I visited a contractor that runs ninety road-washing trucks and repairs them in its own depot. It wants a water cannon that the driver aims from the cab, to wash kerbs, lay dust and water verges. With similar fleets we expect to sell 800 a year.

The truck offers an upward-facing flange with a 50 mm bore, six M10 threads on a 125 mm circle and a flat gasket of 52 x 70 mm. The flange can be turned to suit before it is welded on. Water comes strained to 2 mm, 350 litres a minute at 8 bar, and every unit is proof tested at 12 bar. There is 24 V, 100 W running with everything moving, through a nine-way plug. The cab box gives each motion a reversing feed and nothing more.

The driver needs 180 degrees of sweep, from 45 degrees down to 70 up, at 15 degrees a second or better. He wants a straight jet that throws 40 m, and fog within five seconds. The aim must hold on rough roads with the power off. If the electrics fail, the crew must still be able to aim by hand.

With the jet level and straight ahead, it must fit in 400 mm width, 600 mm length and 500 mm height, loose cable aside. One fitter lifts it onto the truck, so 16 kg is the limit.

It works five hours a day, 200 days a year, in dust and road salt, and is hosed down, so IP65. It must drain for frost. The depot's worst bills come from leaking seals that ruin gears, and from special parts. It wants dealer-stock bearings and seals, changed with hand tools.

Works cost should stay under 900 euros. We machine water fittings for trucks. Our only welder is fully booked, and tooling must pay back within 2,400 units.

# The design

The jet sets the loads. At 8 bar water leaves at √(2 x 800,000 / 1,000) = 40 m/s, and 350 litres a minute is 5.83 kg/s, so the nozzle is pushed back with 5.83 x 40 = 233 N. I design for 235 N, for as long as the driver sprays. The other load is the 12 bar proof test, which tries to pull every swivel apart.

**Keeping the jet off the drives**

The simplest head is a riser, a tilt swivel at its side and one elbow to the nozzle. An elbow of 43 mm radius that starts clear of its flange screws puts the jet 99 mm beside the pan axis. That is 235 x 0.099 = 23 N m on the pan drive whenever water flows. A fork fed from both sides would centre the jet, but it needs a second water swivel on the tilt axis, with more seals to wear.

I take a third way. The riser swings out to the left and returns, so that the tilt axis crosses the pan axis 297 mm above the inlet. Beyond the tilt swivel an S-shaped return bend brings the jet back to 7 mm from the pan axis, which leaves 235 x 0.007 = 1.6 N m. The jet's line also crosses the tilt axis, so its push hardly turns that drive. The pattern drive needs 131 mm above the jet, so the 500 mm height would allow a tilt axis at 369 mm at most.

Both pipes are A356, gravity die cast round sand cores, with bored mouths and powder coat. Welded stainless tube loses: centreline radii of 43 and 53.5 mm are less than one diameter of such tubes, so each pipe would be pieced together from elbows, and our welder has no time. Solid stainless castings with these walls would add about 5 kg and break the 16 kg limit. The riser's wall is 6 mm, which gives 1.2 x 26.5 / 6 = 5.3 MPa at the proof test. The jet adds 235 x 177 mm over a section modulus of 15,000 mm³, or 2.8 MPa, at the foot of its pipe.

**One swivel, used twice**

The cost and tooling limits decide that pan and tilt share one housing, spindle, worm set and gearmotor. That makes 1,600 of each a year from one set of tools.

A planetary gearmotor would be more efficient, but it needs a brake on each axis to hold the aim. I use a single-start worm on a 53-tooth wheel. Its lead angle is 4.8 degrees, so it holds while friction stays above about 0.08. Greased steel on bronze gives about 0.1 at rest, which is a narrow margin on a shaking truck.

The motor gives 30 W at 3,000 rpm, or 0.095 N m. Through a 20:1 gearhead at 73 % and the worm at 40 %, that becomes 0.095 x 20 x 0.73 x 53 x 0.40 = 29 N m at 17 degrees a second. Tilt has to lift at most 6 kg at 200 mm, 12 N m. Pan needs 1.6 N m against the jet. The rest is for seal drag and sloping ground. At the 58 N m peak the wheel's teeth see 58 / 0.0399 = 1.45 kN.

The worm is case-hardened, ground and polished 16MnCr5. The phosphor bronze wheel is throated by a plunging hob, so its teeth touch the worm along lines. A grease nipple feeds the mesh.

The spindle is 304, investment cast and turned, because water seals run on it. It turns in a 6812 and a 6811 ball bearing, 42.5 mm apart. With the jet level, the pan pair carries about 1.1 and 1.3 kN sideways. Water thrust at the proof test is 1.2 x 2,376 mm² = 2.9 kN, and it passes through the circlip and the wheel into the 6812. Thin bearings of this size usually have static ratings near 9 kN or above, but only about a quarter of that is commonly allowed as thrust. Spraying at 8 bar gives 1.9 kN, which is inside it; the proof test reaches or passes it.

Two O-rings in the riser's mouth seal each spindle's nose, with a weep hole between them. A leak past the first ring drips outside before it reaches the grease. This is aimed at the depot's worst bill.

A 40 mm knob on the worm's free end gives aiming by hand. Lifting 12 N m takes 12 / (53 x 0.40) = 0.57 N m, or 28 N at the rim, plus the drag of the gearhead and motor.

The base is 304 as well, since it stands in salt water on a steel flange. Its M8 screws go in from below and are sunk outside the truck's gasket. An M10 drain valve sits in its neck. With the jet raised, both pipes run back down to it.

**From jet to fog**

The nozzle meters water through a 2.9 mm gap between its 25 mm throat and a cone on a stem, an area of 215 mm². If the stream fills 69 % of that, it passes 40 x 0.000215 x 0.69 = 0.0059 m³/s, about 355 litres a minute. Particles of 2 mm pass. Four vanes straighten the flow behind the throat.

A sleeve slides 25 mm over the body: forward it gathers the spray into a jet, back it lets fog out. A 300 N linear actuator at 6 mm/s does this in 4.2 s. It rides on the sleeve, with its rod pinned to the return bend. The body is turned from 6061 bar and the sleeve from 6061 tube, both hard anodised, with two acetal guide rings between them. The vane ring is investment cast, and the stem and cone are turned stainless. Two injection-moulded ASA halves cover the sleeve and actuator and travel with them.

**Wires that have to turn**

The junction box rides on the riser, so only the main cable crosses the pan axis, with a loose coil as slack. One lead in conduit crosses the tilt axis.

The cab gives only reversing feeds, so each limit switch sits in its own motor's wire. It cuts the motor off and shorts it through a diode, and another diode lets the axis back away. Stop pins in the spindle meet the ends of a groove in the housing five degrees later. A late switch uses 1.3 degrees and the run-down about 1.4. One groove of 218 degrees serves both axes: pan has one pin, and tilt has two pins 77 degrees apart, which leaves 141.

**Building and repairing it**

Both swivels are built on the bench. The pan swivel goes onto the base, then come the riser, the tilt swivel, the gearmotors and the bend. The nozzle, sleeve and actuator follow, then the actuator's conduit and the covers. The box and the rest of the wiring come last. Each gearmotor comes off with four long M5 screws. The water seals are reached by parting a housing from the riser at six M6 screws and drawing out the 6811 bearing, which is pressed into the riser in front of them.

**Check against the brief**

- Sweep: met, 208 degrees between switches against 180.
- Tilt: met, 52 down and 79 up against 45 and 70. The cover passes about 4 mm from the riser's foot at the lower stop, so there is no more depression to be had. That gap can crush a finger or a hand. It lies 175 mm from the tilt axis, so raising the stop by all 7 degrees to spare would add only 0.122 x 175 = 21 mm, and a hand needs 100 mm. A sign printed in a recess on each side of the cover warns of it, and the manual has the power switched off before anyone reaches in. Neither removes the hazard, so it stays open: a guard that keeps hands out of the gap has to be designed before release.
- Speed: met by calculation, 17 degrees a second on both axes against 15.
- Jet to fog: 4.2 s by the actuator's rating. The water's force on the sleeve is to be tested.
- Flow and 40 m throw: to be tested.
- 12 bar: missed for the 6812 bearings, which are at or past their thrust limit. Stresses in the castings are low, since a tight bend at most doubles the 5.3 MPa and A356 yields above 80 MPa. The rest is to be tested. The bearings must give way to a dealer-stock size with a static rating above 4 x 2.9 = 11.6 kN, which costs some mass. The next size, 60 x 85 x 13, is 3 mm wider, so housing and spindle must grow by that much, away from the worm's tunnel. It is also 7 mm larger across. At its face toward the wheel the tunnel's 29 mm bore comes to 48.9 - √(14.5² - 13²) = 42.5 mm from the spindle's axis, which is the bearing's own radius, so no wall would be left between them. How to part them has to be worked out, and the bearing's rating in stainless steel has to be checked.
- Truck gasket and plug: the gasket is met, with a flat land from 51 to 72 mm for its 52 x 70 mm. The plug has nine ways, but the make and pin order of the truck's must be asked of the buyer.
- Truck flange: met. The bolt circle fits. M10 heads would overlap a 1 mm step on the base by 1 mm, and stock 20 mm washers by 3 mm, so 22 mm spot faces at the six holes cut the step back and both sit flat.
- Power: not shown. 24 x (1.8 + 1.8 + 0.5) = 98 W running leaves only 2 W, on rated currents. The draw must be measured with everything moving, and weaker motors fitted if it passes 100 W. Starting currents are higher.
- Size: met, about 348 wide, 472 long and 428 high with the jet level, within 400 x 600 x 500.
- Mass: estimated at 13.5 kg, to be weighed.
- IP65: the motors, actuator and box carry that rating. The whole is to be tested, also in salt spray, since stainless parts sit in aluminium.
- Holding aim on rough roads, aiming by hand, draining in frost, and the life of wheels, water seals and motor brushes at 1,000 hours a year: to be tested. If the aim creeps, a thicker worm with a smaller lead angle must replace this one.
- Dealer parts: bearings and seals are catalogue sizes, but dealers have to be asked whether they stock the bearings in stainless steel, as drawn. Missed for the limit switches' levers, which are formed to order. Switches with catalogue roller levers must replace them, and ramps with level tops the strikers: over the last five degrees a striker 55 mm from the axis moves 0.087 x 55 = 4.8 mm, more than such levers usually allow after tripping. The room for these switches has to be checked.
- Hand tools: to be tried at the depot. Several flange screws stand under the pipes and need a cranked key, and the water seals need a bearing puller, as do the worm wheels pressed on in front of the 6812 bearings. The spindle's M8 screws pull across a gap and may be tightened to 6 N m only, so the fitter needs a torque wrench.
- Works cost and tooling payback: not costed, and to be worked out before release. The shared swivel, the cast pipes and the absence of brakes and encoders serve them.

The model that follows still has the old bearings and switch levers, and no guard at the gap. All three must be put right before release.

design.py (build123d, millimetres) builds the pieces and their assembly, and ends with product, the parts list, where each made piece names the folder of its shop programs. Part 1 of 3:

FILE: design.py
"""Two-axis electric water cannon for a sprinkler truck, with a motor-driven jet and fog nozzle."""
from functools import cache
from math import acos, asin, atan2, copysign, cos, degrees, hypot, pi, radians, sin, tan

from build123d import *


# ---- Axes. x is right, y along the jet, z up from the inlet face.
PAN_LEVEL = 74  # pan worm above the inlet face
TILT_LEVEL = 297
TILT_WORM_X = -16
LEAN = 21  # tilt worm from upright
BASE_TURN = 3
ELEVATION = 7
PAN_RANGE = (-176, 42)  # from stop to stop; the limit switches trip five degrees inside the stops
DEPRESSION, ZENITH = 57, 84  # likewise; at the lower stop the shroud is 4 off the riser's foot
STROKE = 25  # sleeve, fog to straight jet
WATERWAY = 50
CH = 0.5  # lead-ins and broken edges
CAST_DRAFT = 1
SLOPE = tan(radians(CAST_DRAFT))
SHUT_OFF = 4  # the lean of faces on which the halves of a die or mould shut, and of the edges that they follow
SHUT_SLOPE = tan(radians(SHUT_OFF))
SEAM_W, SEAM_H = 1.2, 0.35  # the dies' parting line on the pipes
SEAT_PRESS, JOURNAL_PRESS, JOURNAL_PLAY = 0.02, 0.01, 0.02  # bearing fits: N7 seat, m5 journal, and a journal that slides in
CLEAR = {3: 3.4, 4: 4.5, 5: 5.5, 6: 6.6, 8: 9}
PITCH = {3: 0.5, 4: 0.7, 5: 0.8, 6: 1, 8: 1.25}
LOCK_D, LOCK_T = {5: 8.8, 6: 9.9, 8: 12.7}, {5: 1.6, 6: 1.6, 8: 2}  # DIN 7980 lock washers

# ---- Worm set
MODULE, TEETH, PRESSURE_ANGLE, BACKLASH = 1.5, 53, 20, 0.2
WORM_D = 18
LEAD_ANGLE = degrees(asin(MODULE / WORM_D))
LEAD = pi * MODULE / cos(radians(LEAD_ANGLE))
WHEEL_R = TEETH * LEAD / (2 * pi)
CENTRES = WHEEL_R + WORM_D / 2
WORM_TIP_R, WORM_ROOT_R = WORM_D / 2 + MODULE, WORM_D / 2 - 1.25 * MODULE
WORM_FACE, WHEEL_FACE, WHEEL_D = 36, 11, 84.8
HOB_R, WHEEL_THROAT_R = WORM_D / 2 + 1.25 * MODULE, 14  # the wheel's roots and tips curve round the worm
WHEEL_THROAT = WHEEL_R + MODULE + WHEEL_THROAT_R  # from the wheel's axis to the throat's centre
END_RELIEF = 0.25  # at the corners of the teeth, where the thread brings the grease in
GEARHEAD_RATIO = 20

# ---- Swivel. z runs with the water of the pan swivel from the worm's plane, x along the worm to its knob.
RING_D, RING_Z0, RING_Z1 = 98, -40, -32
SPIGOT_D, SPIGOT_DEPTH = 63, 3
SPIGOT_R = SPIGOT_D / 2 - 0.03
SEAT_Z = RING_Z0 + SPIGOT_DEPTH
RING_PCD = 86  # four M8, tightened to 6 N m only: they draw the flange onto the spigot, across a gap, and a dowel takes the torque
PIN_D, PIN_PRESS, PIN_PLAY, PIN_L, DOWEL_L = 6, 0.02, 0.1, 14, 20  # hardened pins ISO 8734
PIN_PCD, DOWEL_ANGLE, FLANGE_DOWEL_ANGLE, FLANGE_DOWEL_DEPTH = 76, 150, 60, 8
STOP_PINS = ((110,), (266, 343))  # the holes of the spindle's flange that take a stop pin, for pan and for tilt
STOP_ANGLE, STOP_W, STOP_DEPTH = 71, 6.4, 3.3  # the pins run in a groove under the housing, to this angle from the switches
STRIKER_Z = (RING_Z0 + RING_Z1) / 2
STRIKER_HOLES = (34, 59, 161, 215, 294)
STRIKER_FLAT, STRIKER_HEAD, STRIKER_THREAD = 48.4, 55, 7.5
FACE_GROOVE = (27.2, 29.9, 1.5)  # radii and depth for O-ring 55 x 2
COLLAR_D = 64
MAIN_BEARING, MAIN_Z = (60, 78, 10), -23  # 6812
NOSE_BEARING, NOSE_Z = (55, 72, 9), 20  # 6811
WHEEL_Z = MAIN_Z + MAIN_BEARING[2]
WHEEL_BORE, WHEEL_PRESS, WHEEL_HUB_D, WHEEL_PILOT = 59.9, 0.03, 68, 59.7  # seat and pilot are under the journal's size, so that the bearing passes freely
CLIP, CLIP_GROOVE_W, CLIP_Z = (57, 2, 5.8, 7.4), 2.15, WHEEL_FACE / 2  # DIN 471 60 x 2: groove, thickness, back and lugs
NOSE_END = 44.5
KEY_W, KEY_H, KEY_L, KEY_Z, KEY_SEAT = 8, 5, 18, -3.8, 27.6  # DIN 6885-3; its seat is open toward the nose
KEYWAY_TO = KEY_SEAT + KEY_H + 0.3
HOUSING_Z0, HOUSING_Z1, BARREL_D = -29, 32, 92
FLANGE_D, FLANGE_Z, FLANGE_PCD, PARTING_Z = 108, 16, 96, 18
FLANGE_THREAD = 11.5
GEAR_ROOM_D = 86
VENT_X, VENT_Z, VENT_RIB, VENT_SEAT_D = -50, -4, 14, 18  # M6 relief valve for the grease
LIP_BORE, LIP_RELIEF_D = COLLAR_D + 0.3, 71
DUST_GROOVE = (67.4, -26.2, 2.8)  # diameter, middle and width for O-ring 64 x 2
TUNNEL_D, TUNNEL_END, HUB_D, NECK_D, NECK_END = 36, 43, 42, 22, 55.5
WEB_Y, WEB_HALF, WEB_BLEND = -27, 38, 5
RIB_W, RIB_R, PAD_EDGE_R, NIPPLE_EDGE_R = 6, 2.8, 2, 1.5
PAD_STOCK, NUT_SEAT, NUT_CUTTER = 1.2, 6, 10  # cast on the pad's back, and milled off under its nuts
PAD_X, PAD_T, FRAME, FRAME_R, FRAME_PCD, SHAFT_OFFSET = -71.5, 10, 70, 6, 82, 15
FAR_BEARING, FAR_X = (12, 28, 8), 26  # 6001
NEAR_BEARING, NEAR_X = (17, 35, 10), -64  # 6003
LIP_SEAL, LIP_SEAL_X, LIP_SEAL_PRESS = (12, 22, 5), 35, 0.2
WORM_FLOAT, SPINDLE_FLOAT = 0.15, 0.2  # end play of the bearings
TUNNEL_BORE, NECK_BORE, NECK_LEAD_IN = 29, 16.5, 0.8
NIPPLE_BOSS_D, NIPPLE_Y, NIPPLE_THREAD = 17, -75, (8, 1)  # M8 x 1
SWITCH_X, SWITCH_PAD_W, SWITCH_THREAD = 47.5, 42, 5.6
SWITCH = (27.8, 15.9, 10.3)  # V-type micro switch
SWITCH_Y, SWITCH_Z, SWITCH_HOLES = 8.2, -14.4, (22.2, 10.3)
COVER_W, COVER_Z0, COVER_Z1, COVER_DEPTH, COVER_T, COVER_R = 48, -30, 12.5, 11, 1, 3
COVER_X = SWITCH_X + SWITCH[2]
SOCKET_X, SOCKET_D, SOCKET_DEPTH = -67, 10, 23  # gearhead shaft 10 with key 3
SOCKET_KEY = (3, 6.5, 14)  # width, reach from the axis, length
WORM_COLLAR_D, WORM_COLLAR_END = 21, -38
HEX_AF, HEX_PLAY, HEX_X, HEX_END = 9, 0.15, 50, 61.8
CONE_D, CONE_L = 10.3, 2.5  # leads the worm into its bearing and through the seal's lip
STUB_D, STUB_WASHER, WORM_END = 8, (8.4, 16, 1.6), 66.5
STUB_CLIP, STUB_GROOVE_W = (7.6, 0.8, 1.5, 3.2), 0.9  # DIN 471 8 x 0.8
CRANK_AF, CRANK_DEPTH, CRANK_DRILL = 4, 6, (4.1, 8)  # a hexagon key cranks the worm here, under the plug
KNOB_X, KNOB_D, KNOB_T, KNOB_HUB_D, KNOB_PCD, KNOB_COVE = 60, 40, 10, 16, 31, 3.5
KNOB_SEAL = (13.9, -7, 2.1)  # diameter, middle and width for O-ring 13.5 x 1.5, which shuts the neck; the room behind it is packed with grease
KNOB_FLOOR, KNOB_RECESS_D = 2, 20
KNOB_GROOVE = (21, 5, 2)  # diameter, middle and width, for the dust plug's bead
PILOT_D, PILOT_H = 30, 3  # gearhead pilot
GEARHEAD_L, MOTOR_FLANGE, MOTOR_D, MOTOR_L, MOTOR_CAP, MOTOR_COLLAR = 42, 7, 61, 93, 14, 1.5
LEAD_OUT, LEAD_TURN, RELIEF_L, RELIEF_FOOT = MOTOR_L + MOTOR_FLANGE - 8, 45, 13, 12
TIE_W, TIE_T, MOTOR_TIE_X, NECK_TIE_X = 3.6, 1.1, -152, 52
NECK_TIE_TURN, NECK_TIE_LOOP, NECK_TIE_LOCK, NECK_TIE_TAIL = -16, (18, 29.5), -124, 9  # its loop's width and reach round the conduit

# ---- Base
BASE_D, BASE_T, BASE_PCD, BASE_HOLE, BASE_SPOT = 146, 6, 125, 11, 22  # the spot faces cut the step back for M10 washers
STEP_D, STEP_Z, BASE_NECK_D = 109, 7, 66
BOSS_D, BOSS_Z, BOSS_WEB, BOSS_BLEND, BOSS_FOOT = 20, 28, 14, 1.5, 1.2
BASE_TOP = PAN_LEVEL + SEAT_Z
DOWEL_BOSS_D, DOWEL_DEPTH = 12, 7
BASE_SEAT_Z, BASE_COUNTERBORE = 19, 14  # the truck's gasket seals on the land inside these
DRAIN_Y, DRAIN_Z, DRAIN_PAD, DRAIN_THREAD = 36, 17, 16, (10, 1)  # M10 x 1

# ---- Riser, in the frame of the pan swivel
RISER_D, RISER_BORE, RISER_R, RISER_LOOP_X = 65, 53, 70, -75
RISER_FLANGE_Z, RISER_START = 42, 46
SCREW_SEAT_D = 84  # the flanges' backs are drafted, and faced outside this for the screws
RISER_RISE = TILT_LEVEL - PAN_LEVEL
RISER_LOOP_R = (RISER_RISE - RISER_START - RISER_R) / 2
RISER_LOOP_Z = RISER_RISE - RISER_LOOP_R
SEAL_BORE, SEAL_GROOVE_D, SEAL_GROOVE_W, SEAL_Z = 55.2, 59.4, 3.2, (33, 40.4)  # O-rings 55 x 2.5, squeezed 12 %
WEEP = ((4, 20), (2.5, 28))  # diameter and depth; what passes the first ring drips out here, and the second sees no pressure
BOX_BOSS_D, BOX_BOSS_Y, BOX_BOSS_THREAD = 14, -43, 9.5
BOX_BOSS_ANGLES = (80, 45, -45)  # round the loop
BOX_BOSSES = [(RISER_LOOP_X - RISER_LOOP_R * cos(radians(a)), RISER_LOOP_Z + RISER_LOOP_R * sin(radians(a))) for a in BOX_BOSS_ANGLES]

# ---- Return bend: origin where the axes meet, y along the jet
BEND_D, BEND_R, BEND_LOOP_X, JET_X = 63, 43, 56, 7
BEND_FACE_X = TILT_WORM_X - SEAT_Z
BEND_FLANGE_X, BEND_BACK_X, BEND_FLANGE_D, EAR_R, BEND_EDGE_R = 25, 41, 76, 8, 1.5
EAR_SEAT_X, EAR_CUTTER, EAR_CUTTER_PCD = 39, 40, 111  # the ears' backs are drafted, and spot faced for the screws
BEND_COLLAR_D, BEND_COLLAR_X = 68, 54
BEND_DOWEL_DEPTH = 11.5
OUTLET_D, OUTLET_Y, OUTLET_END, OUTLET_PCD = 82, 152, 164, 72  # the nozzle's flange, inside the shroud; four M5 draw it shut, metal to metal
OUTLET_NECK_Y = OUTLET_Y - 6
OUTLET_BORE, OUTLET_DEPTH = 58, 6.1  # centres the nozzle's spigot, which stops 0.1 short of its floor
OUTLET_GROOVE = (63.4, 1.5)  # diameter and depth for O-ring 58 x 2, squeezed 25 %
OUTLET_PIN_D, OUTLET_PIN_L, OUTLET_PIN_DEPTH = 4, 12, 7  # ISO 8734; it clocks the nozzle's key slot, and with it the fork, to the lug
PIN_Y, PIN_Z, LUG_L, LUG_W, LUG_TOP, LUG_FLOOR, LUG_SLOT = 111, 61, 18, 28, 69, 51, 16.4
PIN_HOLE = 6.2

# ---- Nozzle: stations along the jet from the tilt axis
BODY_SPIGOT_L, BODY_SHOULDER, BARREL, BODY_END = 6, 172, 58, 289
VANE_Y, VANE_L, VANE_D, VANE_BORE, VANE_T, VANE_HUB = OUTLET_END - BODY_SPIGOT_L, 30, 52, 46, 2.5, 14
TAPER_Y, THROAT_Y, THROAT_D, SEAT_Y, FOG_ANGLE, JET_GAP = 250, 275, 25, 285, 60, 2.9  # 350 litres a minute at 8 bar; the seat's edge meters the water, and is left sharp
STOP_Y, DOG_D, DOG_L, DOG_SCREW_L, SLOT_W, SLOT_FLOOR = 226, 5.5, 4, 12, 5.6, 26  # the dog of an ISO 4028 M8 keys the sleeve and ends its stroke
STEM_D, STEM_THREAD, STEM_TAP, STEM_END = 12, 14, 12, 300
BAFFLE_D, BAFFLE_RIM, BAFFLE_END, BAFFLE_NOSE_D = 34, 295, 315, 14
SLEEVE_D, SLEEVE_BORE, SLEEVE_Y, SLEEVE_END, SLEEVE_FLARE = 80, 58.4, 182, 294, 7
SLEEVE_SEALS, SLEEVE_GROOVE_D, SLEEVE_GROOVE_W = (187, 259), 61.3, 2.8  # O-rings 58 x 2; they wipe the barrel and keep the grease in
GUIDES, GUIDE_D, GUIDE_W, GUIDE_PLAY = (194, 254), 61.1, 4, 0.2  # the sleeve rides on these two rings alone
GREASE_ROOM = (61, 199, 249)  # diameter and ends; a wide way between the guides, from the nipple to the relief valve
SLEEVE_VENT_Y, SLEEVE_VENT_SEAT, SLEEVE_VENT_D = 206, 39, 12  # M6 relief valve underneath, on a spot face
SIDE_FLAT, TOP_FLAT = 39, 38
FORK_Y0, FORK_Y1, FORK_W, FORK_T, FORK_SLOT = 214, 254, 24, 5, 10.4
FORK_PIN_Y, FORK_CHEEK, FORK_TOP, FORK_SCREWS = 240, 20, 69, (221, 246)
ROD_D, TUBE_D, TUBE_Y, GEARBOX_Y0, GEARBOX_Y1 = 16, 28, 126, 203, 227
ACTUATOR_MOTOR_D, ACTUATOR_MOTOR_Z, ACTUATOR_MOTOR_Y = 38, 97, 142

# ---- Shroud: origin on the jet at the tilt axis
WALL, DRAFT = 2.5, 2
SHROUD_D, SHROUD_Y0, SHROUD_Y1, MOUTH_D, MOUTH_Y0, MOUTH_Y1 = 93, 131, 295, 98, 268, 278
HUMP_W, HUMP_Z, HUMP_FRONT, HUMP_R, HUMP_EDGE_R, CREASE_R = 74, 94, 262, 17, 5, 4
HUMP_REAR = [(SHROUD_Y0, 24, 25), (100, 84, 20), (100, 98, 20), (125, 150)]  # y, z and the corner's radius
WINDOW_W, WINDOW_Z, CONDUIT_Z, CONDUIT_D = 56, 73, 112, 10
LEAD_SPOUT = (7.1, 12)  # diameter and length of the actuator's cable outlet; the conduit is pushed over it and tied
CONDUIT_BORE, CONDUIT_ROOT_D, CONDUIT_PITCH = 7, 8.2, 3
CONDUIT_ARCH = [(0, ACTUATOR_MOTOR_Y - 1, CONDUIT_Z), (0, 96, CONDUIT_Z), (-2, 83, 122), (-18, 75, 123), (-32, 78, 106), (-52, 86, 85), (-68, 90, 68), (-78, 86, 58)]
SIDE_SCREWS, SIDE_NIPPLE, SIDE_X, SIDE_W, SIDE_BULGE_D = (202.5, 270.5), 246.5, 51, 22, 28
SIDE_WELL_D, SIDE_SEAT_X, SIDE_HOLE_D = 13.5, 47, 16
PANEL_Y, PANEL_Z, PANEL_L, PANEL_H, PANEL_DEPTH = 187.5, 68, 57, 41, 0.5  # on both sides, for the printed sign that warns of crushed hands; the print is not drawn
DRIP_D = 14  # under the sleeve's relief valve: spent grease drops out here
HUMP_SCREWS, HUMP_BOSS_D, HUMP_MEET_X = ((118, 95), (242, 108)), 8, 20
HUMP_SEAT_X = HUMP_MEET_X - WALL

# ---- Junction box: own x right, y up, z out through the lid
BOX_W, BOX_H, BOX_DEEP, LID_DEEP, BOX_R, BOX_WALL = 90, 115, 40, 15, 6, 3
BOX_X, BOX_Z = -115, 254
LID_SCREWS, POST_R = (78, 103), 7
GLAND_PITCH, GLAND_LEVEL, SMALL_GLAND, MAIN_GLAND = 18, 27, 12, 16
GLAND_ROWS = [k * GLAND_PITCH for k in (2, 1, 0, -1, -2)]
INSERT_LEVEL, SPACER_L, GLAND_THREAD = 8, 8, 7
BOARD, BOARD_R, BOARD_T, BOARD_LEVEL = (64, 90), 2, 1.6, INSERT_LEVEL + SPACER_L
BOARD_HOLES = [(x, y) for x in (-27, 27) for y in (27, -27)]
HEADER_X, MAIN_HEADER, HEADER_PITCH, HEADER_H = 10, (14, -18), 3.96, 16.5  # upright JST VH headers, their height with the plug on
# Each lead's header: its side of the board, its gland's row, its ways, and whether they count up (1) or down (-1) the board
HEADERS = {"J4": (-1, 0, 2, -1), "J3": (-1, 1, 2, -1), "J5": (-1, 2, 3, -1), "J6": (-1, 3, 3, 1), "J2": (-1, 4, 2, 1), "J7": (1, 0, 3, -1), "J8": (1, 1, 3, 1)}
CORE_D, CORE_LEVEL = 1.6, 47  # the cores arch from the glands down into their plugs
CABLE_D, MAIN_CABLE_D, SHRINK = 5, 8, 0.75  # and the wall of a heat-shrink sleeve
BUNDLE_D, BUNDLE_X, BUNDLE_R, BUNDLE_ANGLES = 11, -43, 63, (176, 160, 146, 128)  # three leads round the tilt flange
BUNDLE_RUNS = (((6, -37, 174), (30, -37, 155)), ((-30, -33, 210), (-12, -35, 190)))  # and three down the riser
CONDUIT_RUN = [(-38, -27.5, 358), (-38, -20, 361), (-41, -6, 366), (-48, 8, 367), (-57, 22, 364), (-65, 36, 358)]  # over the tilt flange
PLUG_AT, PLUG_HEADING, PLUG_W, PLUG_L, PLUG_PITCH, PLUG_STRIP = (-113, -197), -65, 28, 36, 7, 14

UP = (Align.CENTER, Align.CENTER, Align.MIN)
DOWN = (Align.CENTER, Align.CENTER, Align.MAX)
TILT_SWIVEL = Plane((TILT_WORM_X, 0, RISER_RISE), (0, sin(radians(LEAN)), cos(radians(LEAN))), (-1, 0, 0)).location
WORM_AXIS = Plane((0, -CENTRES, 0), (0, 1, 0), (1, 0, 0)).location
GEARHEAD_FACE = Plane((PAD_X, -CENTRES, SHAFT_OFFSET), (0, 1, 0), (1, 0, 0)).location
JET_AXIS = Plane((JET_X, 0, 0), (0, 0, 1), (0, 1, 0)).location


def around(diameter, count, start=0):
    """Points evenly spaced on a circle."""
    return [(diameter / 2 * cos(radians(start + 360 * k / count)), diameter / 2 * sin(radians(start + 360 * k / count))) for k in range(count)]


def corners(width, height):
    return [(i * width / 2, j * height / 2) for i, j in ((1, 1), (-1, 1), (-1, -1), (1, -1))]


RING_HOLES = around(RING_PCD, 4, 45)
FLANGE_HOLES = around(FLANGE_PCD, 6, 30)
FRAME_HOLES = around(FRAME_PCD, 4, 45)
OUTLET_HOLES, OUTLET_DOWEL = around(OUTLET_PCD, 4, 45), (OUTLET_PCD / 2, 0)
(DOWEL,), (FLANGE_DOWEL,) = around(PIN_PCD, 1, DOWEL_ANGLE), around(FLANGE_PCD, 1, FLANGE_DOWEL_ANGLE)
STOP_HOLES = [[around(PIN_PCD, 1, a)[0] for a in angles] for angles in STOP_PINS]
SWITCH_SCREWS = [(s * (SWITCH_Y + k * SWITCH_HOLES[1] / 2), SWITCH_Z + k * SWITCH_HOLES[0] / 2) for k in (1, -1) for s in (1, -1)]


def blended(points):
    """Corners (a, b) or (a, b, radius) as a path of (a, b, radius of the arc that ends there: + anticlockwise, 0 straight)."""
    path = []
    for before, corner, after in zip([points[-1], *points], points, [*points[1:], points[0]]):
        here = Vector(corner[:2])
        if len(corner) == 2:
            path.append((*corner, 0))
            continue
        come, go = (here - Vector(before[:2])).normalized(), (Vector(after[:2]) - here).normalized()
        reach = corner[2] * tan(acos(come.dot(go)) / 2)
        start, end = here - come * reach, here + go * reach
        path += [(start.X, start.Y, 0), (end.X, end.Y, corner[2] if come.cross(go).Z > 0 else -corner[2])]
    return path


def outline(points, plane=Plane.XZ):
    """A sketch through corners; on the default plane they are (radius, z) of a turned piece."""
    path = blended(points)
    with BuildSketch(plane) as sketch:
        with BuildLine():
            for start, end in zip([path[-1], *path], path):
                if end[2]:
                    RadiusArc(start[:2], end[:2], -end[2])
                elif (Vector(start[:2]) - Vector(end[:2])).length > 1e-6:
                    Line(start[:2], end[:2])
        make_face()
    return sketch.sketch


def tube_section(bore, outside, z0, z1, edge=CH):
    """A ring's section with its four edges broken."""
    a, b = bore / 2, outside / 2
    return [(a + edge, z0), (b - edge, z0), (b, z0 + edge), (b, z1 - edge), (b - edge, z1), (a + edge, z1), (a, z1 - edge), (a, z0 + edge)]


def facing(origin, way):
    """A place on a face, with z pointing out of it."""
    return Plane(origin, z_dir=way).location


def drill(diameter, depth):
    Cylinder(diameter / 2, depth, align=DOWN, mode=Mode.SUBTRACT)


def core_depth(size, depth):
    return depth + 1.6 * PITCH[size]


def tap(size, depth):
    """A blind thread, and the core hole under it."""
    drill(size, depth)
    drill(size - PITCH[size], core_depth(size, depth))


def pin_hole(diameter, depth):
    """A hole with a lead-in."""
    drill(diameter, depth)
    Cone(diameter / 2, diameter / 2 + CH, CH, align=DOWN, mode=Mode.SUBTRACT)


def seam(diameter):
    """The section of the parting line on both sides of a pipe."""
    r = diameter / 2
    with BuildSketch() as ridges:
        with PolarLocations(0, 2):
            Polygon((r + SEAM_H, 0), (r - SEAM_H, SEAM_W), (r - SEAM_H, -SEAM_W), align=None)
    return ridges.sketch


def edges_between(part, test):
    """The edges of a part along which test(point) holds throughout."""
    return part.edges().filter_by(lambda e: all(test(e @ t) for t in (0, 0.3, 0.5, 0.7, 1)))


def rim_of(part, axis, station):
    """The outer edges of a part's flat faces at a station along an axis."""
    return [edge for face in part.faces().filter_by(axis).filter_by_position(axis, station - 0.01, station + 0.01) for edge in face.outer_wire().edges()]


# ======== Base
@cache
def base_body():
    """The base before it is bored and drilled."""
    with BuildPart() as base:
        revolve(outline([(0, 0), (BASE_D / 2 - CH, 0), (BASE_D / 2, CH), (BASE_D / 2, BASE_T - CH), (BASE_D / 2 - CH, BASE_T), (STEP_D / 2 + 1, BASE_T), (STEP_D / 2, STEP_Z), (0, STEP_Z)]), Axis.Z)
        with BuildSketch(Plane.XY.offset(STEP_Z)) as wall:
            Circle(BASE_NECK_D / 2)
            with Locations(*RING_HOLES):
                Circle(BOSS_D / 2)
            with PolarLocations(RING_PCD / 2 - BOSS_D / 2, 4, 45):
                Rectangle(BOSS_D / 2, BOSS_WEB)
            Rectangle(DRAIN_PAD, DRAIN_Y, align=(Align.CENTER, Align.MIN))  # drain pad
            with Locations(DOWEL):
                Circle(DOWEL_BOSS_D / 2)
            fillet(wall.vertices().filter_by(lambda v: abs(v.X) > 1 and abs(v.Y) > 1 and (hypot(v.X, v.Y) < RING_PCD / 2 - 3 or hypot(v.X - DOWEL[0], v.Y - DOWEL[1]) < DOWEL_BOSS_D / 2 + 0.01)), BOSS_BLEND)
        extrude(amount=BOSS_Z - STEP_Z)
        fillet(edges_between(base.part, lambda p: abs(p.Z - STEP_Z) < 0.01 and Vector(p.X, p.Y).length < STEP_D / 2 - 0.2), BOSS_FOOT)
        fillet(base.edges().group_by(Axis.Z)[-1], BOSS_FOOT)
        revolve(outline([(0, BOSS_Z - 1), (SPIGOT_R, BOSS_Z - 1), (SPIGOT_R, BASE_TOP - CH), (SPIGOT_R - CH, BASE_TOP), (0, BASE_TOP)]), Axis.Z)
    return base.part


def make_base():
    with BuildPart() as base:
        add(base_body())
        revolve(outline([(0, 0), (WATERWAY / 2 + CH, 0), (WATERWAY / 2, CH), (WATERWAY / 2, BASE_TOP - CH), (WATERWAY / 2 + CH, BASE_TOP), (0, BASE_TOP)]), Axis.Z, mode=Mode.SUBTRACT)
        with Locations(*around(BASE_PCD, 6)):
            Hole(BASE_HOLE / 2)
        with Locations(*[(x, y, BASE_T) for x, y in around(BASE_PCD, 6)]):
            Cylinder(BASE_SPOT / 2, 2 * (STEP_Z - BASE_T), align=UP, mode=Mode.SUBTRACT)
        with Locations(*[facing((x, y, 0), (0, 0, -1)) for x, y in RING_HOLES]):
            drill(BASE_COUNTERBORE, BASE_SEAT_Z)
            drill(CLEAR[8], BOSS_Z)
        with Locations(facing((0, DRAIN_Y, DRAIN_Z), (0, 1, 0))):
            drill(DRAIN_THREAD[0], DRAIN_Y / 2)
        with Locations((*DOWEL, BOSS_Z)):
            pin_hole(PIN_D + PIN_PLAY, DOWEL_DEPTH)
    return base.part


# ======== Swivel
SEAT_R, NOSE_R = (MAIN_BEARING[0] - JOURNAL_PLAY) / 2, (NOSE_BEARING[0] - JOURNAL_PLAY) / 2
WHEEL_SEAT_R, PILOT_R = (WHEEL_BORE + WHEEL_PRESS) / 2, WHEEL_PILOT / 2
CLIP_GROOVE = (CLIP_Z - 0.1, CLIP_Z - 0.1 + CLIP_GROOVE_W)
SPINDLE_OUTSIDE = [(NOSE_R - 0.7, NOSE_END), (NOSE_R, NOSE_END - 2), (NOSE_R, NOSE_Z), (PILOT_R - 1.2, NOSE_Z), (PILOT_R, NOSE_Z - 2),
                   (PILOT_R, CLIP_GROOVE[1]), (CLIP[0] / 2, CLIP_GROOVE[1]), (CLIP[0] / 2, CLIP_GROOVE[0]), (PILOT_R, CLIP_GROOVE[0]),
                   (WHEEL_SEAT_R, CLIP_GROOVE[0] - 1), (WHEEL_SEAT_R, WHEEL_Z), (SEAT_R, WHEEL_Z - CH),
                   (SEAT_R, MAIN_Z), (COLLAR_D / 2 - CH, MAIN_Z), (COLLAR_D / 2, MAIN_Z - 1.2), (COLLAR_D / 2, RING_Z1, 1), (RING_D / 2 - CH, RING_Z1),
                   (RING_D / 2, RING_Z1 - CH), (RING_D / 2, RING_Z0 + CH), (RING_D / 2 - CH, RING_Z0)]
SPINDLE_INSIDE = [(SPIGOT_D / 2 + CH, RING_Z0), (SPIGOT_D / 2, RING_Z0 + CH), (SPIGOT_D / 2, SEAT_Z), (WATERWAY / 2, SEAT_Z), (WATERWAY / 2, NOSE_END)]


def make_spindle():
    with BuildPart() as spindle:
        revolve(outline(SPINDLE_OUTSIDE + SPINDLE_INSIDE), Axis.Z)
        with BuildSketch(Plane.XY.offset(SEAT_Z)):
            Circle(FACE_GROOVE[1])
            Circle(FACE_GROOVE[0], mode=Mode.SUBTRACT)
        extrude(amount=FACE_GROOVE[2], mode=Mode.SUBTRACT)
        with Locations(*RING_HOLES):
            Hole(8 / 2)
        with Locations(*[facing((x, y, RING_Z1), (0, 0, 1)) for x, y in sum(STOP_HOLES, [])], facing((*DOWEL, RING_Z0), (0, 0, -1))):
            drill(PIN_D - PIN_PRESS, RING_Z1 - RING_Z0)
        with BuildSketch(Plane.YZ.offset(KEY_SEAT)):
            with Locations((0, NOSE_Z)):
                SlotOverall(2 * (NOSE_Z - KEY_Z) + KEY_L, KEY_W, rotation=90)
        extrude(amount=KEY_H, mode=Mode.SUBTRACT)
        with Locations(*[Rot(0, 0, a) * facing((STRIKER_FLAT, 0, STRIKER_Z), (1, 0, 0)) for a in STRIKER_HOLES]):
            Box(20, 20, 2, align=UP, mode=Mode.SUBTRACT)
            tap(5, STRIKER_THREAD)
    return spindle.part


def rim_at(z):
    """The radius of the housing's drafted flange."""
    return FLANGE_D / 2 + (PARTING_Z - z) * SLOPE


@cache
def housing_body():
    """The worm housing before it is bored."""
    barrel, rim, tunnel, hub = BARREL_D / 2, FLANGE_D / 2, TUNNEL_D / 2, HUB_D / 2
    back, along = PAD_X + PAD_T + 0.7, Plane(WORM_AXIS * Plane.XZ.location)
    off_worm = lambda p: Vector(p.Y + CENTRES, p.Z).length
    off_swivel = lambda p: Vector(p.X, p.Y).length
    worm_side = revolve(outline([(0, PAD_X), (hub, PAD_X), (hub, back + 13, 8), (tunnel, back + 19, 8), (tunnel, TUNNEL_END, 5), (NECK_D / 2, TUNNEL_END + 1, 2.5),
                                 (NECK_D / 2, NECK_END), (0, NECK_END)], along), Axis(WORM_AXIS))
    with BuildPart() as web:  # carries the flange down onto the tunnel
        Cone(rim_at(-rim), rim_at(rim), FLANGE_D)
        with Locations(WORM_AXIS):
            Cylinder(tunnel, 3 * FLANGE_D)
        fillet(edges_between(web.part, lambda p: abs(off_worm(p) - tunnel) < 0.01 and abs(off_swivel(p) - rim_at(p.Z)) < 0.01), WEB_BLEND)
        with BuildSketch():
            with Locations((0, WEB_Y)):
                RectangleRounded(2 * WEB_HALF, FLANGE_D, 3, align=(Align.CENTER, Align.MAX))
        extrude(amount=HOUSING_Z1 - 1, taper=CAST_DRAFT, mode=Mode.INTERSECT)
        with BuildPart():
            Cone(rim_at(0), rim, PARTING_Z, align=UP)
            split(bisect_by=Plane((0, WEB_Y, 0), z_dir=(0, -1, SHUT_SLOPE)))
    with BuildPart() as housing:
        revolve(outline([(0, HOUSING_Z0), (barrel - 0.8, HOUSING_Z0, 3), (barrel + 0.8, FLANGE_Z, 2), (rim_at(FLANGE_Z), FLANGE_Z, 1.9), (rim_at(HOUSING_Z1), HOUSING_Z1), (0, HOUSING_Z1)]), Axis.Z)
        add(worm_side)
        add(web.part)
        with BuildSketch(Plane.XZ.offset(CENTRES)):
            Circle(NIPPLE_BOSS_D / 2 + 1)
        extrude(amount=-NIPPLE_Y - CENTRES, taper=2)
        fillet(edges_between(housing.part, lambda p: Vector(p.X, p.Z).length < NIPPLE_BOSS_D / 2 + 1 and abs(off_worm(p) - tunnel) < 0.01 and p.Y < -CENTRES), 2.5)
        fillet(edges_between(housing.part, lambda p: abs(p.Y - NIPPLE_Y) < 0.01), NIPPLE_EDGE_R)
        with BuildPart(mode=Mode.PRIVATE) as blend:
            revolve(outline([(0, back - 1), (hub + 5, back - 1), (hub + 5, back), (hub, back, 4.5), (hub, back + 5), (0, back + 5)], along), Axis(WORM_AXIS))
            with Locations(GEARHEAD_FACE):
                Box(FRAME - 2, FRAME - 2, 2 * PAD_T, align=UP, mode=Mode.INTERSECT)
        add(blend.part)
        for z in (SHAFT_OFFSET - FRAME / 2, SHAFT_OFFSET + FRAME / 2):  # the gearhead's pad, drafted down and up from the worm's plane
            with BuildPart() as pad:
                wide, narrow = FRAME / 2 + CH, FRAME / 2 + CH - abs(z) * SLOPE
                extrude(outline([(wide, 0), (narrow, z, FRAME_R), (-narrow, z, FRAME_R), (-wide, 0)], Plane((PAD_X, -CENTRES, 0), (0, 1, 0), (1, 0, 0))), amount=2 * PAD_T, dir=(1, 0, 0))
                split(bisect_by=Plane((PAD_X + PAD_T + PAD_STOCK, 0, 0), z_dir=(-1, 0, -copysign(SLOPE, z))))
                fillet(edges_between(pad.part, lambda p: p.X > PAD_X + PAD_T).filter_by(lambda e: abs(e.center().Z) > 1), PAD_EDGE_R)
        with BuildPart() as rib:
            extrude(outline([(back - 1, -CENTRES), (back - 1, 3 - CENTRES - FRAME / 2), (back + 17, -CENTRES - tunnel), (back + 17, -CENTRES)], Plane.XY), amount=RIB_W / 2, both=True, taper=8)
            fillet(edges_between(rib.part, lambda p: abs(p.Z) > RIB_W / 2 - 0.01 and p.Y < -CENTRES - tunnel + 1), RIB_R)
        with BuildSketch(Plane.XY.offset(PARTING_Z)), Locations((SWITCH_X + 1.9, 0)):
            Rectangle(SWITCH_PAD_W / 3, SWITCH_PAD_W, align=(Align.MAX, Align.CENTER))
        extrude(amount=HOUSING_Z0 - PARTING_Z, taper=CAST_DRAFT)
        with BuildSketch(Plane.XY.offset(PARTING_Z)), Locations((VENT_X - 1.5, 0)):
            RectangleRounded(VENT_RIB, VENT_RIB, 2, align=(Align.MIN, Align.CENTER))
        extrude(amount=VENT_Z - VENT_RIB / 2 + 1 - PARTING_Z, taper=CAST_DRAFT)
        fillet(edges_between(housing.part, lambda p: abs(off_worm(p) - tunnel) < 0.01 and p.Z < 0.01 and off_swivel(p) < barrel + 1), 2)
    return housing.part


HOUSING_BORE = [(GEAR_ROOM_D / 2 + CH, HOUSING_Z1), (GEAR_ROOM_D / 2, HOUSING_Z1 - CH), (GEAR_ROOM_D / 2, WHEEL_Z), (MAIN_BEARING[1] / 2 + CH, WHEEL_Z),
                ((MAIN_BEARING[1] - SEAT_PRESS) / 2, WHEEL_Z - CH), ((MAIN_BEARING[1] - SEAT_PRESS) / 2, MAIN_Z), (LIP_RELIEF_D / 2, MAIN_Z), (LIP_RELIEF_D / 2, MAIN_Z - 0.5),
                (LIP_BORE / 2, MAIN_Z - 0.5), (LIP_BORE / 2, HOUSING_Z0 + CH), (LIP_BORE / 2 + CH, HOUSING_Z0)]
TUNNEL_BORES = [(NEAR_BEARING[1], NEAR_X + NEAR_BEARING[2] + 0.1), (TUNNEL_BORE, FAR_X), (FAR_BEARING[1] - SEAT_PRESS, FAR_X + FAR_BEARING[2]),
                (LIP_SEAL[1], LIP_SEAL_X + LIP_SEAL[2]), (NECK_BORE, NECK_END)]  # diameter, and the x to which it reaches
STOP_END = STOP_ANGLE + degrees((STOP_W - PIN_D) / PIN_PCD)  # the centre of the groove's round end


def groove(diameter, middle, width):
    with Locations((0, 0, middle)):
        Cylinder(diameter / 2, width, mode=Mode.SUBTRACT)


def make_housing():
    with BuildPart() as housing:
        add(housing_body())
        revolve(outline([(0, HOUSING_Z1), *HOUSING_BORE, (0, HOUSING_Z0)]), Axis.Z, mode=Mode.SUBTRACT)
        groove(*DUST_GROOVE)
        with Locations(facing((PAD_X, -CENTRES, 0), (-1, 0, 0))):
            for diameter, end in TUNNEL_BORES:
                drill(diameter, end - PAD_X)
        for diameter, start in ((NEAR_BEARING[1], PAD_X), *((d, x) for (_, x), (d, _) in zip(TUNNEL_BORES[1:3], TUNNEL_BORES[2:4]))):
            with Locations(facing((start, -CENTRES, 0), (-1, 0, 0))):
                pin_hole(diameter, 2 * CH)
        with Locations(facing((NECK_END, -CENTRES, 0), (1, 0, 0))):
            Cone(NECK_BORE / 2, NECK_BORE / 2 + NECK_LEAD_IN * tan(pi / 6), NECK_LEAD_IN, align=DOWN, mode=Mode.SUBTRACT)
        with BuildSketch(Plane.XY.offset(HOUSING_Z0)):
            with BuildLine(mode=Mode.PRIVATE) as travel:
                CenterArc((0, 0), PIN_PCD / 2, STOP_END, 360 - 2 * STOP_END)
            SlotArc(travel.line.edge(), STOP_W)
        extrude(amount=STOP_DEPTH, dir=(0, 0, 1), mode=Mode.SUBTRACT)
        with Locations(facing((VENT_X, 0, VENT_Z), (-1, 0, 0))):
            Cylinder(VENT_SEAT_D / 2, 3, align=UP, mode=Mode.SUBTRACT)
            drill(6, -VENT_X - GEAR_ROOM_D / 2 + 1)
        with Locations((*FLANGE_DOWEL, HOUSING_Z1)):
            drill(PIN_D - PIN_PRESS, FLANGE_DOWEL_DEPTH + 1)
        for y, z in FRAME_HOLES:
            with Locations(facing((PAD_X, y - CENTRES, z + SHAFT_OFFSET), (-1, 0, 0))):
                drill(CLEAR[5], PAD_T + 1)
            with BuildSketch(Plane.XY.offset(z + SHAFT_OFFSET - copysign(NUT_SEAT, z))), Locations((PAD_X + PAD_T + NUT_CUTTER / 2, y - CENTRES + copysign(NUT_SEAT / 2, y))):
                SlotCenterToCenter(2 * NUT_SEAT, NUT_CUTTER, rotation=90)
            extrude(amount=copysign(3 * NUT_SEAT, z), mode=Mode.SUBTRACT)
        with Locations((SWITCH_X, 0, FLANGE_Z)):
            Box(5, SWITCH_PAD_W + 2, FLANGE_D / 2, align=(Align.MIN, Align.CENTER, Align.MAX), mode=Mode.SUBTRACT)
        with Locations(*[(x, y, HOUSING_Z1) for x, y in FLANGE_HOLES]):
            tap(6, FLANGE_THREAD)
        with Locations(facing((0, NIPPLE_Y, 0), (0, -1, 0))):
            drill(NIPPLE_THREAD[0], -NIPPLE_Y - CENTRES)
        with Locations(*[facing((SWITCH_X, y, z), (1, 0, 0)) for y, z in SWITCH_SCREWS[:2]]):
            drill(3, 12)
        with Locations(*[facing((SWITCH_X, y, z), (1, 0, 0)) for y, z in SWITCH_SCREWS[2:]]):
            tap(3, SWITCH_THREAD)
        chamfer(rim_of(housing.part, Axis.Z, HOUSING_Z1), CH)
        chamfer(rim_of(housing.part, Axis.X, PAD_X), CH)
        chamfer([e for e in rim_of(housing.part, Axis.X, SWITCH_X) if e.center().Z < 0], CH)
    return housing.part


WHEEL_BLANK = [(WHEEL_BORE / 2 + CH, WHEEL_Z), (WHEEL_HUB_D / 2, WHEEL_Z), (WHEEL_HUB_D / 2, WHEEL_Z + 1), (WHEEL_HUB_D / 2 + 2, WHEEL_Z + 3), (WHEEL_HUB_D / 2 + 2, -CLIP_Z),
               (WHEEL_D / 2, -CLIP_Z), (WHEEL_D / 2, CLIP_Z), (WHEEL_BORE / 2 + CH, CLIP_Z), (WHEEL_BORE / 2, CLIP_Z - CH), (WHEEL_BORE / 2, WHEEL_Z + CH)]


def wheel_root(z):
    return CENTRES - (HOB_R ** 2 - z ** 2) ** 0.5


def wheel_flank(r, z, side):
    """The angle from the middle of a tooth gap to its flank, at radius r and height z: the furthest that the worm's thread reaches as it rolls through."""
    def reach(turn):
        y = CENTRES - r * cos(turn)
        half = LEAD / 4 + BACKLASH / 2 - (hypot(y, z) - WORM_D / 2) * tan(radians(PRESSURE_ANGLE))
        return turn + (half + side * LEAD * atan2(z, y) / (2 * pi) - r * sin(turn)) / WHEEL_R

    relief = END_RELIEF * (2 * z / WHEEL_FACE) ** 6 * (r - wheel_root(z)) / (2 * MODULE)
    return side * (max(reach(radians(k / 5)) for k in range(-125, 126)) + relief / r)


def make_wheel():
    """A throated wheel: its teeth wrap the worm, and touch it along lines."""
    outside = WHEEL_D / 2 + CH
    with BuildPart(mode=Mode.PRIVATE) as gap:
        for z in (k * (WHEEL_FACE + 1) / 8 for k in range(-4, 5)):
            radii = (wheel_root(z), (wheel_root(z) + outside) / 2, outside)
            rise, fall = ([around(2 * r, 1, degrees(wheel_flank(r, z, side)))[0] for r in radii] for side in (-1, 1))
            with BuildSketch(Plane.XY.offset(z)):
                with BuildLine():
                    ThreePointArc(rise)
                    Line(rise[2], fall[2])
                    ThreePointArc(fall[::-1])
                    Line(fall[0], rise[0])
                make_face()
        loft()
    with BuildPart() as wheel:
        revolve(outline(WHEEL_BLANK), Axis.Z)
        Torus(WHEEL_THROAT, WHEEL_THROAT_R, mode=Mode.SUBTRACT)
        with PolarLocations(0, TEETH, 180 / TEETH):
            add(gap.part, mode=Mode.SUBTRACT)
        Box(KEYWAY_TO, KEY_W, 4 * WHEEL_FACE, align=(Align.MIN, Align.CENTER, Align.CENTER), mode=Mode.SUBTRACT)
    return wheel.part


WORM_WAIST = WORM_ROOT_R - 0.125
WORM_GAP = LEAD / 2 - 2.5 * MODULE * tan(radians(PRESSURE_ANGLE))  # width of the thread's groove at its root
NEAR_SHOULDER = NEAR_X + NEAR_BEARING[2]
FAR_JOURNAL, NEAR_JOURNAL = FAR_BEARING[0] - JOURNAL_PLAY, NEAR_BEARING[0] + JOURNAL_PRESS
STUB_R, STUB_CLIP_X = STUB_D / 2 - 0.02, KNOB_X + KNOB_FLOOR + STUB_WASHER[2]
WORM_STUB = [(STUB_R - CH, WORM_END), (STUB_R, WORM_END - CH), (STUB_R, STUB_CLIP_X + STUB_GROOVE_W), (STUB_CLIP[0] / 2, STUB_CLIP_X + STUB_GROOVE_W), (STUB_CLIP[0] / 2, STUB_CLIP_X), (STUB_R, STUB_CLIP_X),
             (STUB_R, HEX_END), (CONE_D / 2 - CH, HEX_END), (CONE_D / 2, HEX_END - CH)]
WORM_OUTSIDE = [(CONE_D / 2, HEX_X), (FAR_JOURNAL / 2, HEX_X - CONE_L), (FAR_JOURNAL / 2, FAR_X), (WORM_WAIST, FAR_X), (WORM_WAIST, WORM_FACE / 2),
                (WORM_TIP_R, WORM_FACE / 2 - 2), (WORM_TIP_R, 2 - WORM_FACE / 2), (WORM_WAIST, -WORM_FACE / 2 - 2), (WORM_WAIST, WORM_COLLAR_END + 4), (WORM_COLLAR_D / 2, WORM_COLLAR_END),
                (WORM_COLLAR_D / 2, NEAR_SHOULDER), (NEAR_JOURNAL / 2, NEAR_SHOULDER), (NEAR_JOURNAL / 2, SOCKET_X + CH), (NEAR_JOURNAL / 2 - CH, SOCKET_X)]


def make_worm():
    with BuildPart() as worm:
        revolve(outline([(0, WORM_END), *WORM_STUB, *WORM_OUTSIDE, (SOCKET_D / 2 + CH, SOCKET_X), (SOCKET_D / 2, SOCKET_X + CH), (SOCKET_D / 2, SOCKET_X + SOCKET_DEPTH), (0, SOCKET_X + SOCKET_DEPTH)]), Axis.Z)
        mouth = WORM_GAP / 2 + (WORM_TIP_R + 0.3 - WORM_ROOT_R) * tan(radians(PRESSURE_ANGLE))
        section = outline([(WORM_ROOT_R, -WORM_GAP / 2), (WORM_TIP_R + 0.3, -mouth), (WORM_TIP_R + 0.3, mouth), (WORM_ROOT_R, WORM_GAP / 2)])
        with BuildLine(mode=Mode.PRIVATE) as turn:
            Helix(LEAD, LEAD, WORM_D / 2)
        one_turn = sweep(section, turn.line, is_frenet=True, mode=Mode.PRIVATE)
        for k in range(-5, 5):
            with Locations((0, 0, k * LEAD)):
                add(one_turn, mode=Mode.SUBTRACT)
        with BuildSketch(Plane.XY.offset(HEX_X)):
            Circle(WORM_D / 2)
            RegularPolygon((HEX_AF - HEX_PLAY) / 2, 6, major_radius=False, mode=Mode.SUBTRACT)
        extrude(amount=WORM_END - HEX_X, mode=Mode.SUBTRACT)
        with Locations((0, 0, SOCKET_X)):
            Box(SOCKET_KEY[1], SOCKET_KEY[0], SOCKET_KEY[2], align=(Align.MIN, Align.CENTER, Align.MIN), mode=Mode.SUBTRACT)
        with Locations((0, 0, WORM_END)):
            drill(*CRANK_DRILL)
        with BuildSketch(Plane.XY.offset(WORM_END)):
            RegularPolygon(CRANK_AF / 2, 6, major_radius=False)
        extrude(amount=-CRANK_DEPTH, mode=Mode.SUBTRACT)
    return worm.part


BEARING_RING = tube_section(PILOT_D + 0.05, NEAR_BEARING[1] - 0.05, 0, NEAR_X - PAD_X - WORM_FLOAT, 0.3)


def make_bearing_ring():
    with BuildPart() as ring:
        revolve(outline(BEARING_RING), Axis.Z)
    return ring.part


KNOB_HUB_Z, KNOB_SHOULDER = HEX_X - KNOB_X, NECK_END + 0.5 - KNOB_X
KNOB_OUTSIDE = [(KNOB_HUB_D / 2 - CH, KNOB_HUB_Z), (KNOB_HUB_D / 2, KNOB_HUB_Z + CH), (KNOB_HUB_D / 2, KNOB_SHOULDER), (NECK_D / 2, KNOB_SHOULDER), (NECK_D / 2, 0, KNOB_COVE), (KNOB_D / 2, 0, 2), (KNOB_D / 2, KNOB_T, 1)]

KNOB_RECESS = [(KNOB_RECESS_D / 2 + CH, KNOB_T), (KNOB_RECESS_D / 2, KNOB_T - CH), (KNOB_RECESS_D / 2, KNOB_FLOOR)]


def make_knob():
    with BuildPart() as knob:
        revolve(outline([(0, KNOB_HUB_Z), *KNOB_OUTSIDE, *KNOB_RECESS, (0, KNOB_FLOOR)]), Axis.Z)
        groove(*KNOB_GROOVE)
        root, middle, width = KNOB_SEAL
        revolve(outline(tube_section(root, KNOB_HUB_D + 1, middle - width / 2, middle + width / 2, 0)), Axis.Z, mode=Mode.SUBTRACT)
        with BuildSketch():
            RegularPolygon(HEX_AF / 2, 6, major_radius=False)
        extrude(amount=KNOB_T, both=True, mode=Mode.SUBTRACT)
        with Locations(*around(KNOB_PCD, 3)):
            Hole(4 / 2)
    return knob.part


def make_switch_cover():
    half, t = COVER_W / 2, COVER_T
    with BuildPart() as cover:
        channel = [(-half, t - COVER_DEPTH), (-half, t, 2 * t), (half, t, 2 * t), (half, t - COVER_DEPTH), (half - t, t - COVER_DEPTH), (half - t, 0, t), (t - half, 0, t), (t - half, t - COVER_DEPTH)]
        extrude(outline(channel, Plane.XZ.offset(-COVER_Z0)), amount=COVER_Z1 - COVER_Z0, dir=(0, 1, 0))
        fillet(cover.edges().filter_by(Axis.X).group_by(Axis.Z)[0], COVER_R)
        with Locations(*SWITCH_SCREWS):
            Hole(CLEAR[3] / 2)
    return cover.part


# ======== Riser
def riser_pipe(diameter, parted=False):
    knee = RISER_START + RISER_R
    with BuildPart() as pipe:
        with BuildLine(Plane.XZ) as path:
            RadiusArc((0, RISER_START), (-RISER_R, knee), -RISER_R)
            Line((-RISER_R, knee), (RISER_LOOP_X, knee))
            ThreePointArc((RISER_LOOP_X, knee), (RISER_LOOP_X - RISER_LOOP_R, RISER_LOOP_Z), (RISER_LOOP_X, RISER_RISE))
            Line((RISER_LOOP_X, RISER_RISE), (TILT_WORM_X - RISER_START, RISER_RISE))
        with BuildSketch(Plane.XY.offset(RISER_START)):
            Circle(diameter / 2)
            if parted:
                add(seam(diameter))
        sweep(path=path.line)
    return pipe.part


RISER_ENDS = (Location(), TILT_SWIVEL)
RISER_SPIGOT_R = GEAR_ROOM_D / 2 - 0.03
WEEP_MOUTH = facing((-FLANGE_D / 2, 0, sum(SEAL_Z) / 2), (-1, 0, 0))  # it looks down on the tilt swivel
NOSE_POCKET_D, NOSE_FLOOR = NOSE_BEARING[1] - SEAT_PRESS, NOSE_Z + NOSE_BEARING[2] + SPINDLE_FLOAT


@cache
def riser_body():
    """The riser before it is bored."""
    with BuildPart() as riser:
        add(riser_pipe(RISER_D, parted=True))
        flange = revolve(outline([(0, NOSE_Z), (RISER_SPIGOT_R - CH, NOSE_Z), (RISER_SPIGOT_R, NOSE_Z + CH), (RISER_SPIGOT_R, HOUSING_Z1), (FLANGE_D / 2 - CH, HOUSING_Z1), (FLANGE_D / 2, HOUSING_Z1 + CH),
                                  (FLANGE_D / 2, RISER_FLANGE_Z + 0.1, 2), (RISER_D / 2 + 2.2, RISER_FLANGE_Z + 1.6, 2), (RISER_D / 2, RISER_START - 0.3), (RISER_D / 2, RISER_START), (0, RISER_START)]), Axis.Z, mode=Mode.PRIVATE)
        with Locations(*RISER_ENDS):
            add(flange)
        with Locations(*[facing((x, BOX_BOSS_Y, z), (0, 1, 0)) for x, z in BOX_BOSSES]):
            Cone(BOX_BOSS_D / 2, BOX_BOSS_D / 2 + 1.5, 15, align=UP)
        fillet(edges_between(riser.part, lambda p: -RISER_D / 2 - CH < p.Y < 0 and any(Vector(p.X - x, p.Z - z).length < BOX_BOSS_D / 2 + 1.6 for x, z in BOX_BOSSES)), 3)
    return riser.part


def make_riser():
    pocket, seal, seat = NOSE_POCKET_D / 2, SEAL_BORE / 2, SCREW_SEAT_D / 2
    with BuildPart() as riser:
        add(riser_body())
        add(riser_pipe(RISER_BORE), mode=Mode.SUBTRACT)
        with BuildPart(mode=Mode.PRIVATE) as mouth:
            revolve(outline([(0, NOSE_Z), (pocket + CH, NOSE_Z), (pocket, NOSE_Z + CH), (pocket, NOSE_FLOOR), (pocket - 3.5, NOSE_FLOOR), (pocket - 3.5, NOSE_FLOOR + 0.5), (seal, NOSE_FLOOR + 0.5),
                             (seal, NOSE_END + 1), (RISER_BORE / 2, NOSE_END + 1), (RISER_BORE / 2, RISER_START), (0, RISER_START)]), Axis.Z)
            with Locations(*[(0, 0, z) for z in SEAL_Z]):
                Cylinder(SEAL_GROOVE_D / 2, SEAL_GROOVE_W)
            revolve(outline([(seat, RISER_FLANGE_Z), (FLANGE_D / 2 + 1, RISER_FLANGE_Z), (FLANGE_D / 2 + 1, RISER_FLANGE_Z + 4 * CH), (seat - 3 * CH, RISER_FLANGE_Z + 4 * CH), (seat, RISER_FLANGE_Z + CH)]), Axis.Z)
        with Locations(*RISER_ENDS):
            add(mouth.part, mode=Mode.SUBTRACT)
        with Locations(*[end * Pos(x, y, RISER_FLANGE_Z + 1) for end in RISER_ENDS for x, y in FLANGE_HOLES]):
            drill(CLEAR[6], RISER_FLANGE_Z + 1 - HOUSING_Z1)
        with Locations(*[facing((x, BOX_BOSS_Y, z), (0, -1, 0)) for x, z in BOX_BOSSES]):
            tap(5, BOX_BOSS_THREAD)
        with Locations(*[end * facing((*FLANGE_DOWEL, HOUSING_Z1), (0, 0, -1)) for end in RISER_ENDS]):
            pin_hole(PIN_D + PIN_PLAY, PIN_L - FLANGE_DOWEL_DEPTH + 1)
        (wide, step), (narrow, depth) = WEEP
        weep = revolve(outline([(0, 0), (wide / 2, 0), (wide / 2, -step), (narrow / 2, 0.3 * (narrow - wide) - step), (narrow / 2, -depth), (0, -depth)]), Axis.Z, mode=Mode.PRIVATE)
        with Locations(*[end * WEEP_MOUTH for end in RISER_ENDS]):
            add(weep, mode=Mode.SUBTRACT)
    return riser.part


# ======== Return bend
BEND_DOWEL = around(PIN_PCD, 1, 180 - DOWEL_ANGLE)[0]  # y and z
BEND_FLANGE_SIDE = RING_HOLES[0][0] + EAR_R + 0.6  # at the parting line


def bend_pipe(diameter, start, end, parted=False):
    with BuildPart() as pipe:
        with BuildLine() as path:
            Line((start, 0), (BEND_LOOP_X, 0))
            ThreePointArc((BEND_LOOP_X, 0), (BEND_LOOP_X + BEND_R, BEND_R), (BEND_LOOP_X, 2 * BEND_R))
            Line((BEND_LOOP_X, 2 * BEND_R), (JET_X + BEND_R, 2 * BEND_R))
            RadiusArc((JET_X + BEND_R, 2 * BEND_R), (JET_X, 3 * BEND_R), BEND_R)
            Line((JET_X, 3 * BEND_R), (JET_X, end))
        with BuildSketch(Plane.YZ.offset(start)):
            Circle(diameter / 2)
            if parted:
                add(seam(diameter))
        sweep(path=path.line)
    return pipe.part


def bend_flange(x):
    """The outline of the eared flange."""
    ear = RING_HOLES[0][0]
    with BuildSketch(Plane.YZ.offset(x)) as flange:
        Circle(BEND_FLANGE_D / 2)
        with Locations(*RING_HOLES):
            Circle(EAR_R)
        Polygon((BEND_FLANGE_SIDE, 0), (ear + EAR_R - 0.01, ear), (-ear - EAR_R + 0.01, ear), (-BEND_FLANGE_SIDE, 0), (-ear - EAR_R + 0.01, -ear), (ear + EAR_R - 0.01, -ear), align=None)
        fillet([v for v in flange.vertices() if abs(v.X) < ear - 2 and abs(v.Y) > 1], 3)
    return flange.sketch


@cache
def bend_body():
    """The return bend before it is bored."""
    spigot, collar, rim = SPIGOT_R, BEND_COLLAR_D / 2, OUTLET_D / 2
    with BuildPart() as bend:
        add(bend_pipe(BEND_D, BEND_BACK_X - 2, OUTLET_NECK_Y, parted=True))
        with BuildPart() as plate:  # its back is drafted up and down from the parting
            extrude(bend_flange(BEND_FLANGE_X), BEND_R, dir=(1, 0, 0))
            split(bisect_by=Plane.XY)
            split(bisect_by=Plane((BEND_BACK_X, 0, 0), z_dir=(-1, 0, -SLOPE)))
            fillet(edges_between(plate.part, lambda p: p.X > BEND_BACK_X - 1).filter_by(lambda e: e.center().Z > 1), BEND_EDGE_R)
            mirror(about=Plane.XY)
        revolve(outline([(BEND_FACE_X, 0), (BEND_FACE_X, spigot - CH), (BEND_FACE_X + CH, spigot), (BEND_FLANGE_X + 1, spigot), (BEND_FLANGE_X + 1, collar + 2.2), (BEND_BACK_X - 0.8, collar + 2.2),
                         (BEND_BACK_X + 0.5, collar, 2), (BEND_COLLAR_X - 1, collar, 2), (BEND_COLLAR_X + 1.5, BEND_D / 2 - 0.5), (BEND_COLLAR_X + 1.5, 0)], Plane.XY), Axis.X)
        revolve(outline([(0, OUTLET_NECK_Y), (BEND_D / 2, OUTLET_NECK_Y), (BEND_D / 2, OUTLET_Y - 1.5, 2), (rim, OUTLET_Y, 2), (rim, OUTLET_END - CH), (rim - CH, OUTLET_END), (0, OUTLET_END)],
                        Plane(JET_AXIS * Plane.XZ.location)), Axis(JET_AXIS))
        with BuildSketch(Plane((JET_X, PIN_Y, LUG_TOP), z_dir=(0, 0, -1), x_dir=(1, 0, 0))):
            RectangleRounded(LUG_W + 1.5, LUG_L - 1, 2)
        extrude(amount=LUG_TOP - BEND_D / 6, taper=-1.5)
        fillet(edges_between(bend.part, lambda p: abs(p.X - JET_X) < LUG_W / 2 + 3 and abs(p.Y - PIN_Y) < LUG_L / 2 + 2 and 0 < p.Z < BEND_D / 2 + 0.1), 2)
        extrude(Plane.YZ.offset(BEND_BACK_X) * seam(BEND_COLLAR_D), amount=BEND_COLLAR_X - 2 - BEND_BACK_X, dir=(1, 0, 0))
        extrude(Plane.YZ.offset(BEND_FLANGE_X) * seam(2 * BEND_FLANGE_SIDE), amount=BEND_BACK_X - BEND_FLANGE_X - BEND_EDGE_R, dir=(1, 0, 0))
    return bend.part


def make_bend():
    with BuildPart() as bend:
        add(bend_body())
        add(bend_pipe(WATERWAY, BEND_FACE_X - 1, OUTLET_END + 1), mode=Mode.SUBTRACT)
        with Locations(*[facing((BEND_BACK_X, y, z), (1, 0, 0)) for y, z in RING_HOLES]):
            drill(CLEAR[8], BEND_BACK_X - BEND_FLANGE_X)
        with BuildPart(mode=Mode.SUBTRACT):  # the seats of the screws, their outer edges broken
            with Locations(*[facing((EAR_SEAT_X - 2 * CH, y, z), (1, 0, 0)) for y, z in around(EAR_CUTTER_PCD, 4, 45)]):
                Cylinder(EAR_CUTTER / 2, BEND_BACK_X - EAR_SEAT_X + 4 * CH, align=UP)
            with BuildPart(mode=Mode.SUBTRACT) as ears:
                extrude(bend_flange(BEND_FLANGE_X), EAR_SEAT_X - BEND_FLANGE_X, dir=(1, 0, 0))
                chamfer(rim_of(ears.part, Axis.X, EAR_SEAT_X), CH)
        with Locations(facing((BEND_FLANGE_X, *BEND_DOWEL), (-1, 0, 0))):
            pin_hole(PIN_D + PIN_PLAY, BEND_DOWEL_DEPTH)
        with Locations((JET_X, PIN_Y, LUG_FLOOR)):
            Box(LUG_SLOT, 2 * LUG_L, 2 * LUG_L, align=UP, mode=Mode.SUBTRACT)
            with GridLocations(LUG_W + 4, 0, 2, 1):
                Box(4, 2 * LUG_L, 2 * LUG_L, align=UP, mode=Mode.SUBTRACT)
        with Locations(facing((JET_X + LUG_W, PIN_Y, PIN_Z), (1, 0, 0))):
            drill(PIN_HOLE, 2 * LUG_W)
        with Locations(JET_AXIS * Pos(0, 0, OUTLET_END)):
            drill(*OUTLET_GROOVE)
            with Locations((0, 0, -OUTLET_GROOVE[1])):
                pin_hole(OUTLET_BORE, OUTLET_DEPTH - OUTLET_GROOVE[1])
            with Locations(*OUTLET_HOLES):
                drill(5, OUTLET_END - OUTLET_NECK_Y)
            with Locations(OUTLET_DOWEL):
                pin_hole(OUTLET_PIN_D - PIN_PRESS, OUTLET_PIN_DEPTH + 1)
        chamfer(rim_of(bend.part, Axis.X, BEND_FLANGE_X), CH)
        chamfer(rim_of(bend.part, Axis.Z, LUG_TOP), CH)
    return bend.part
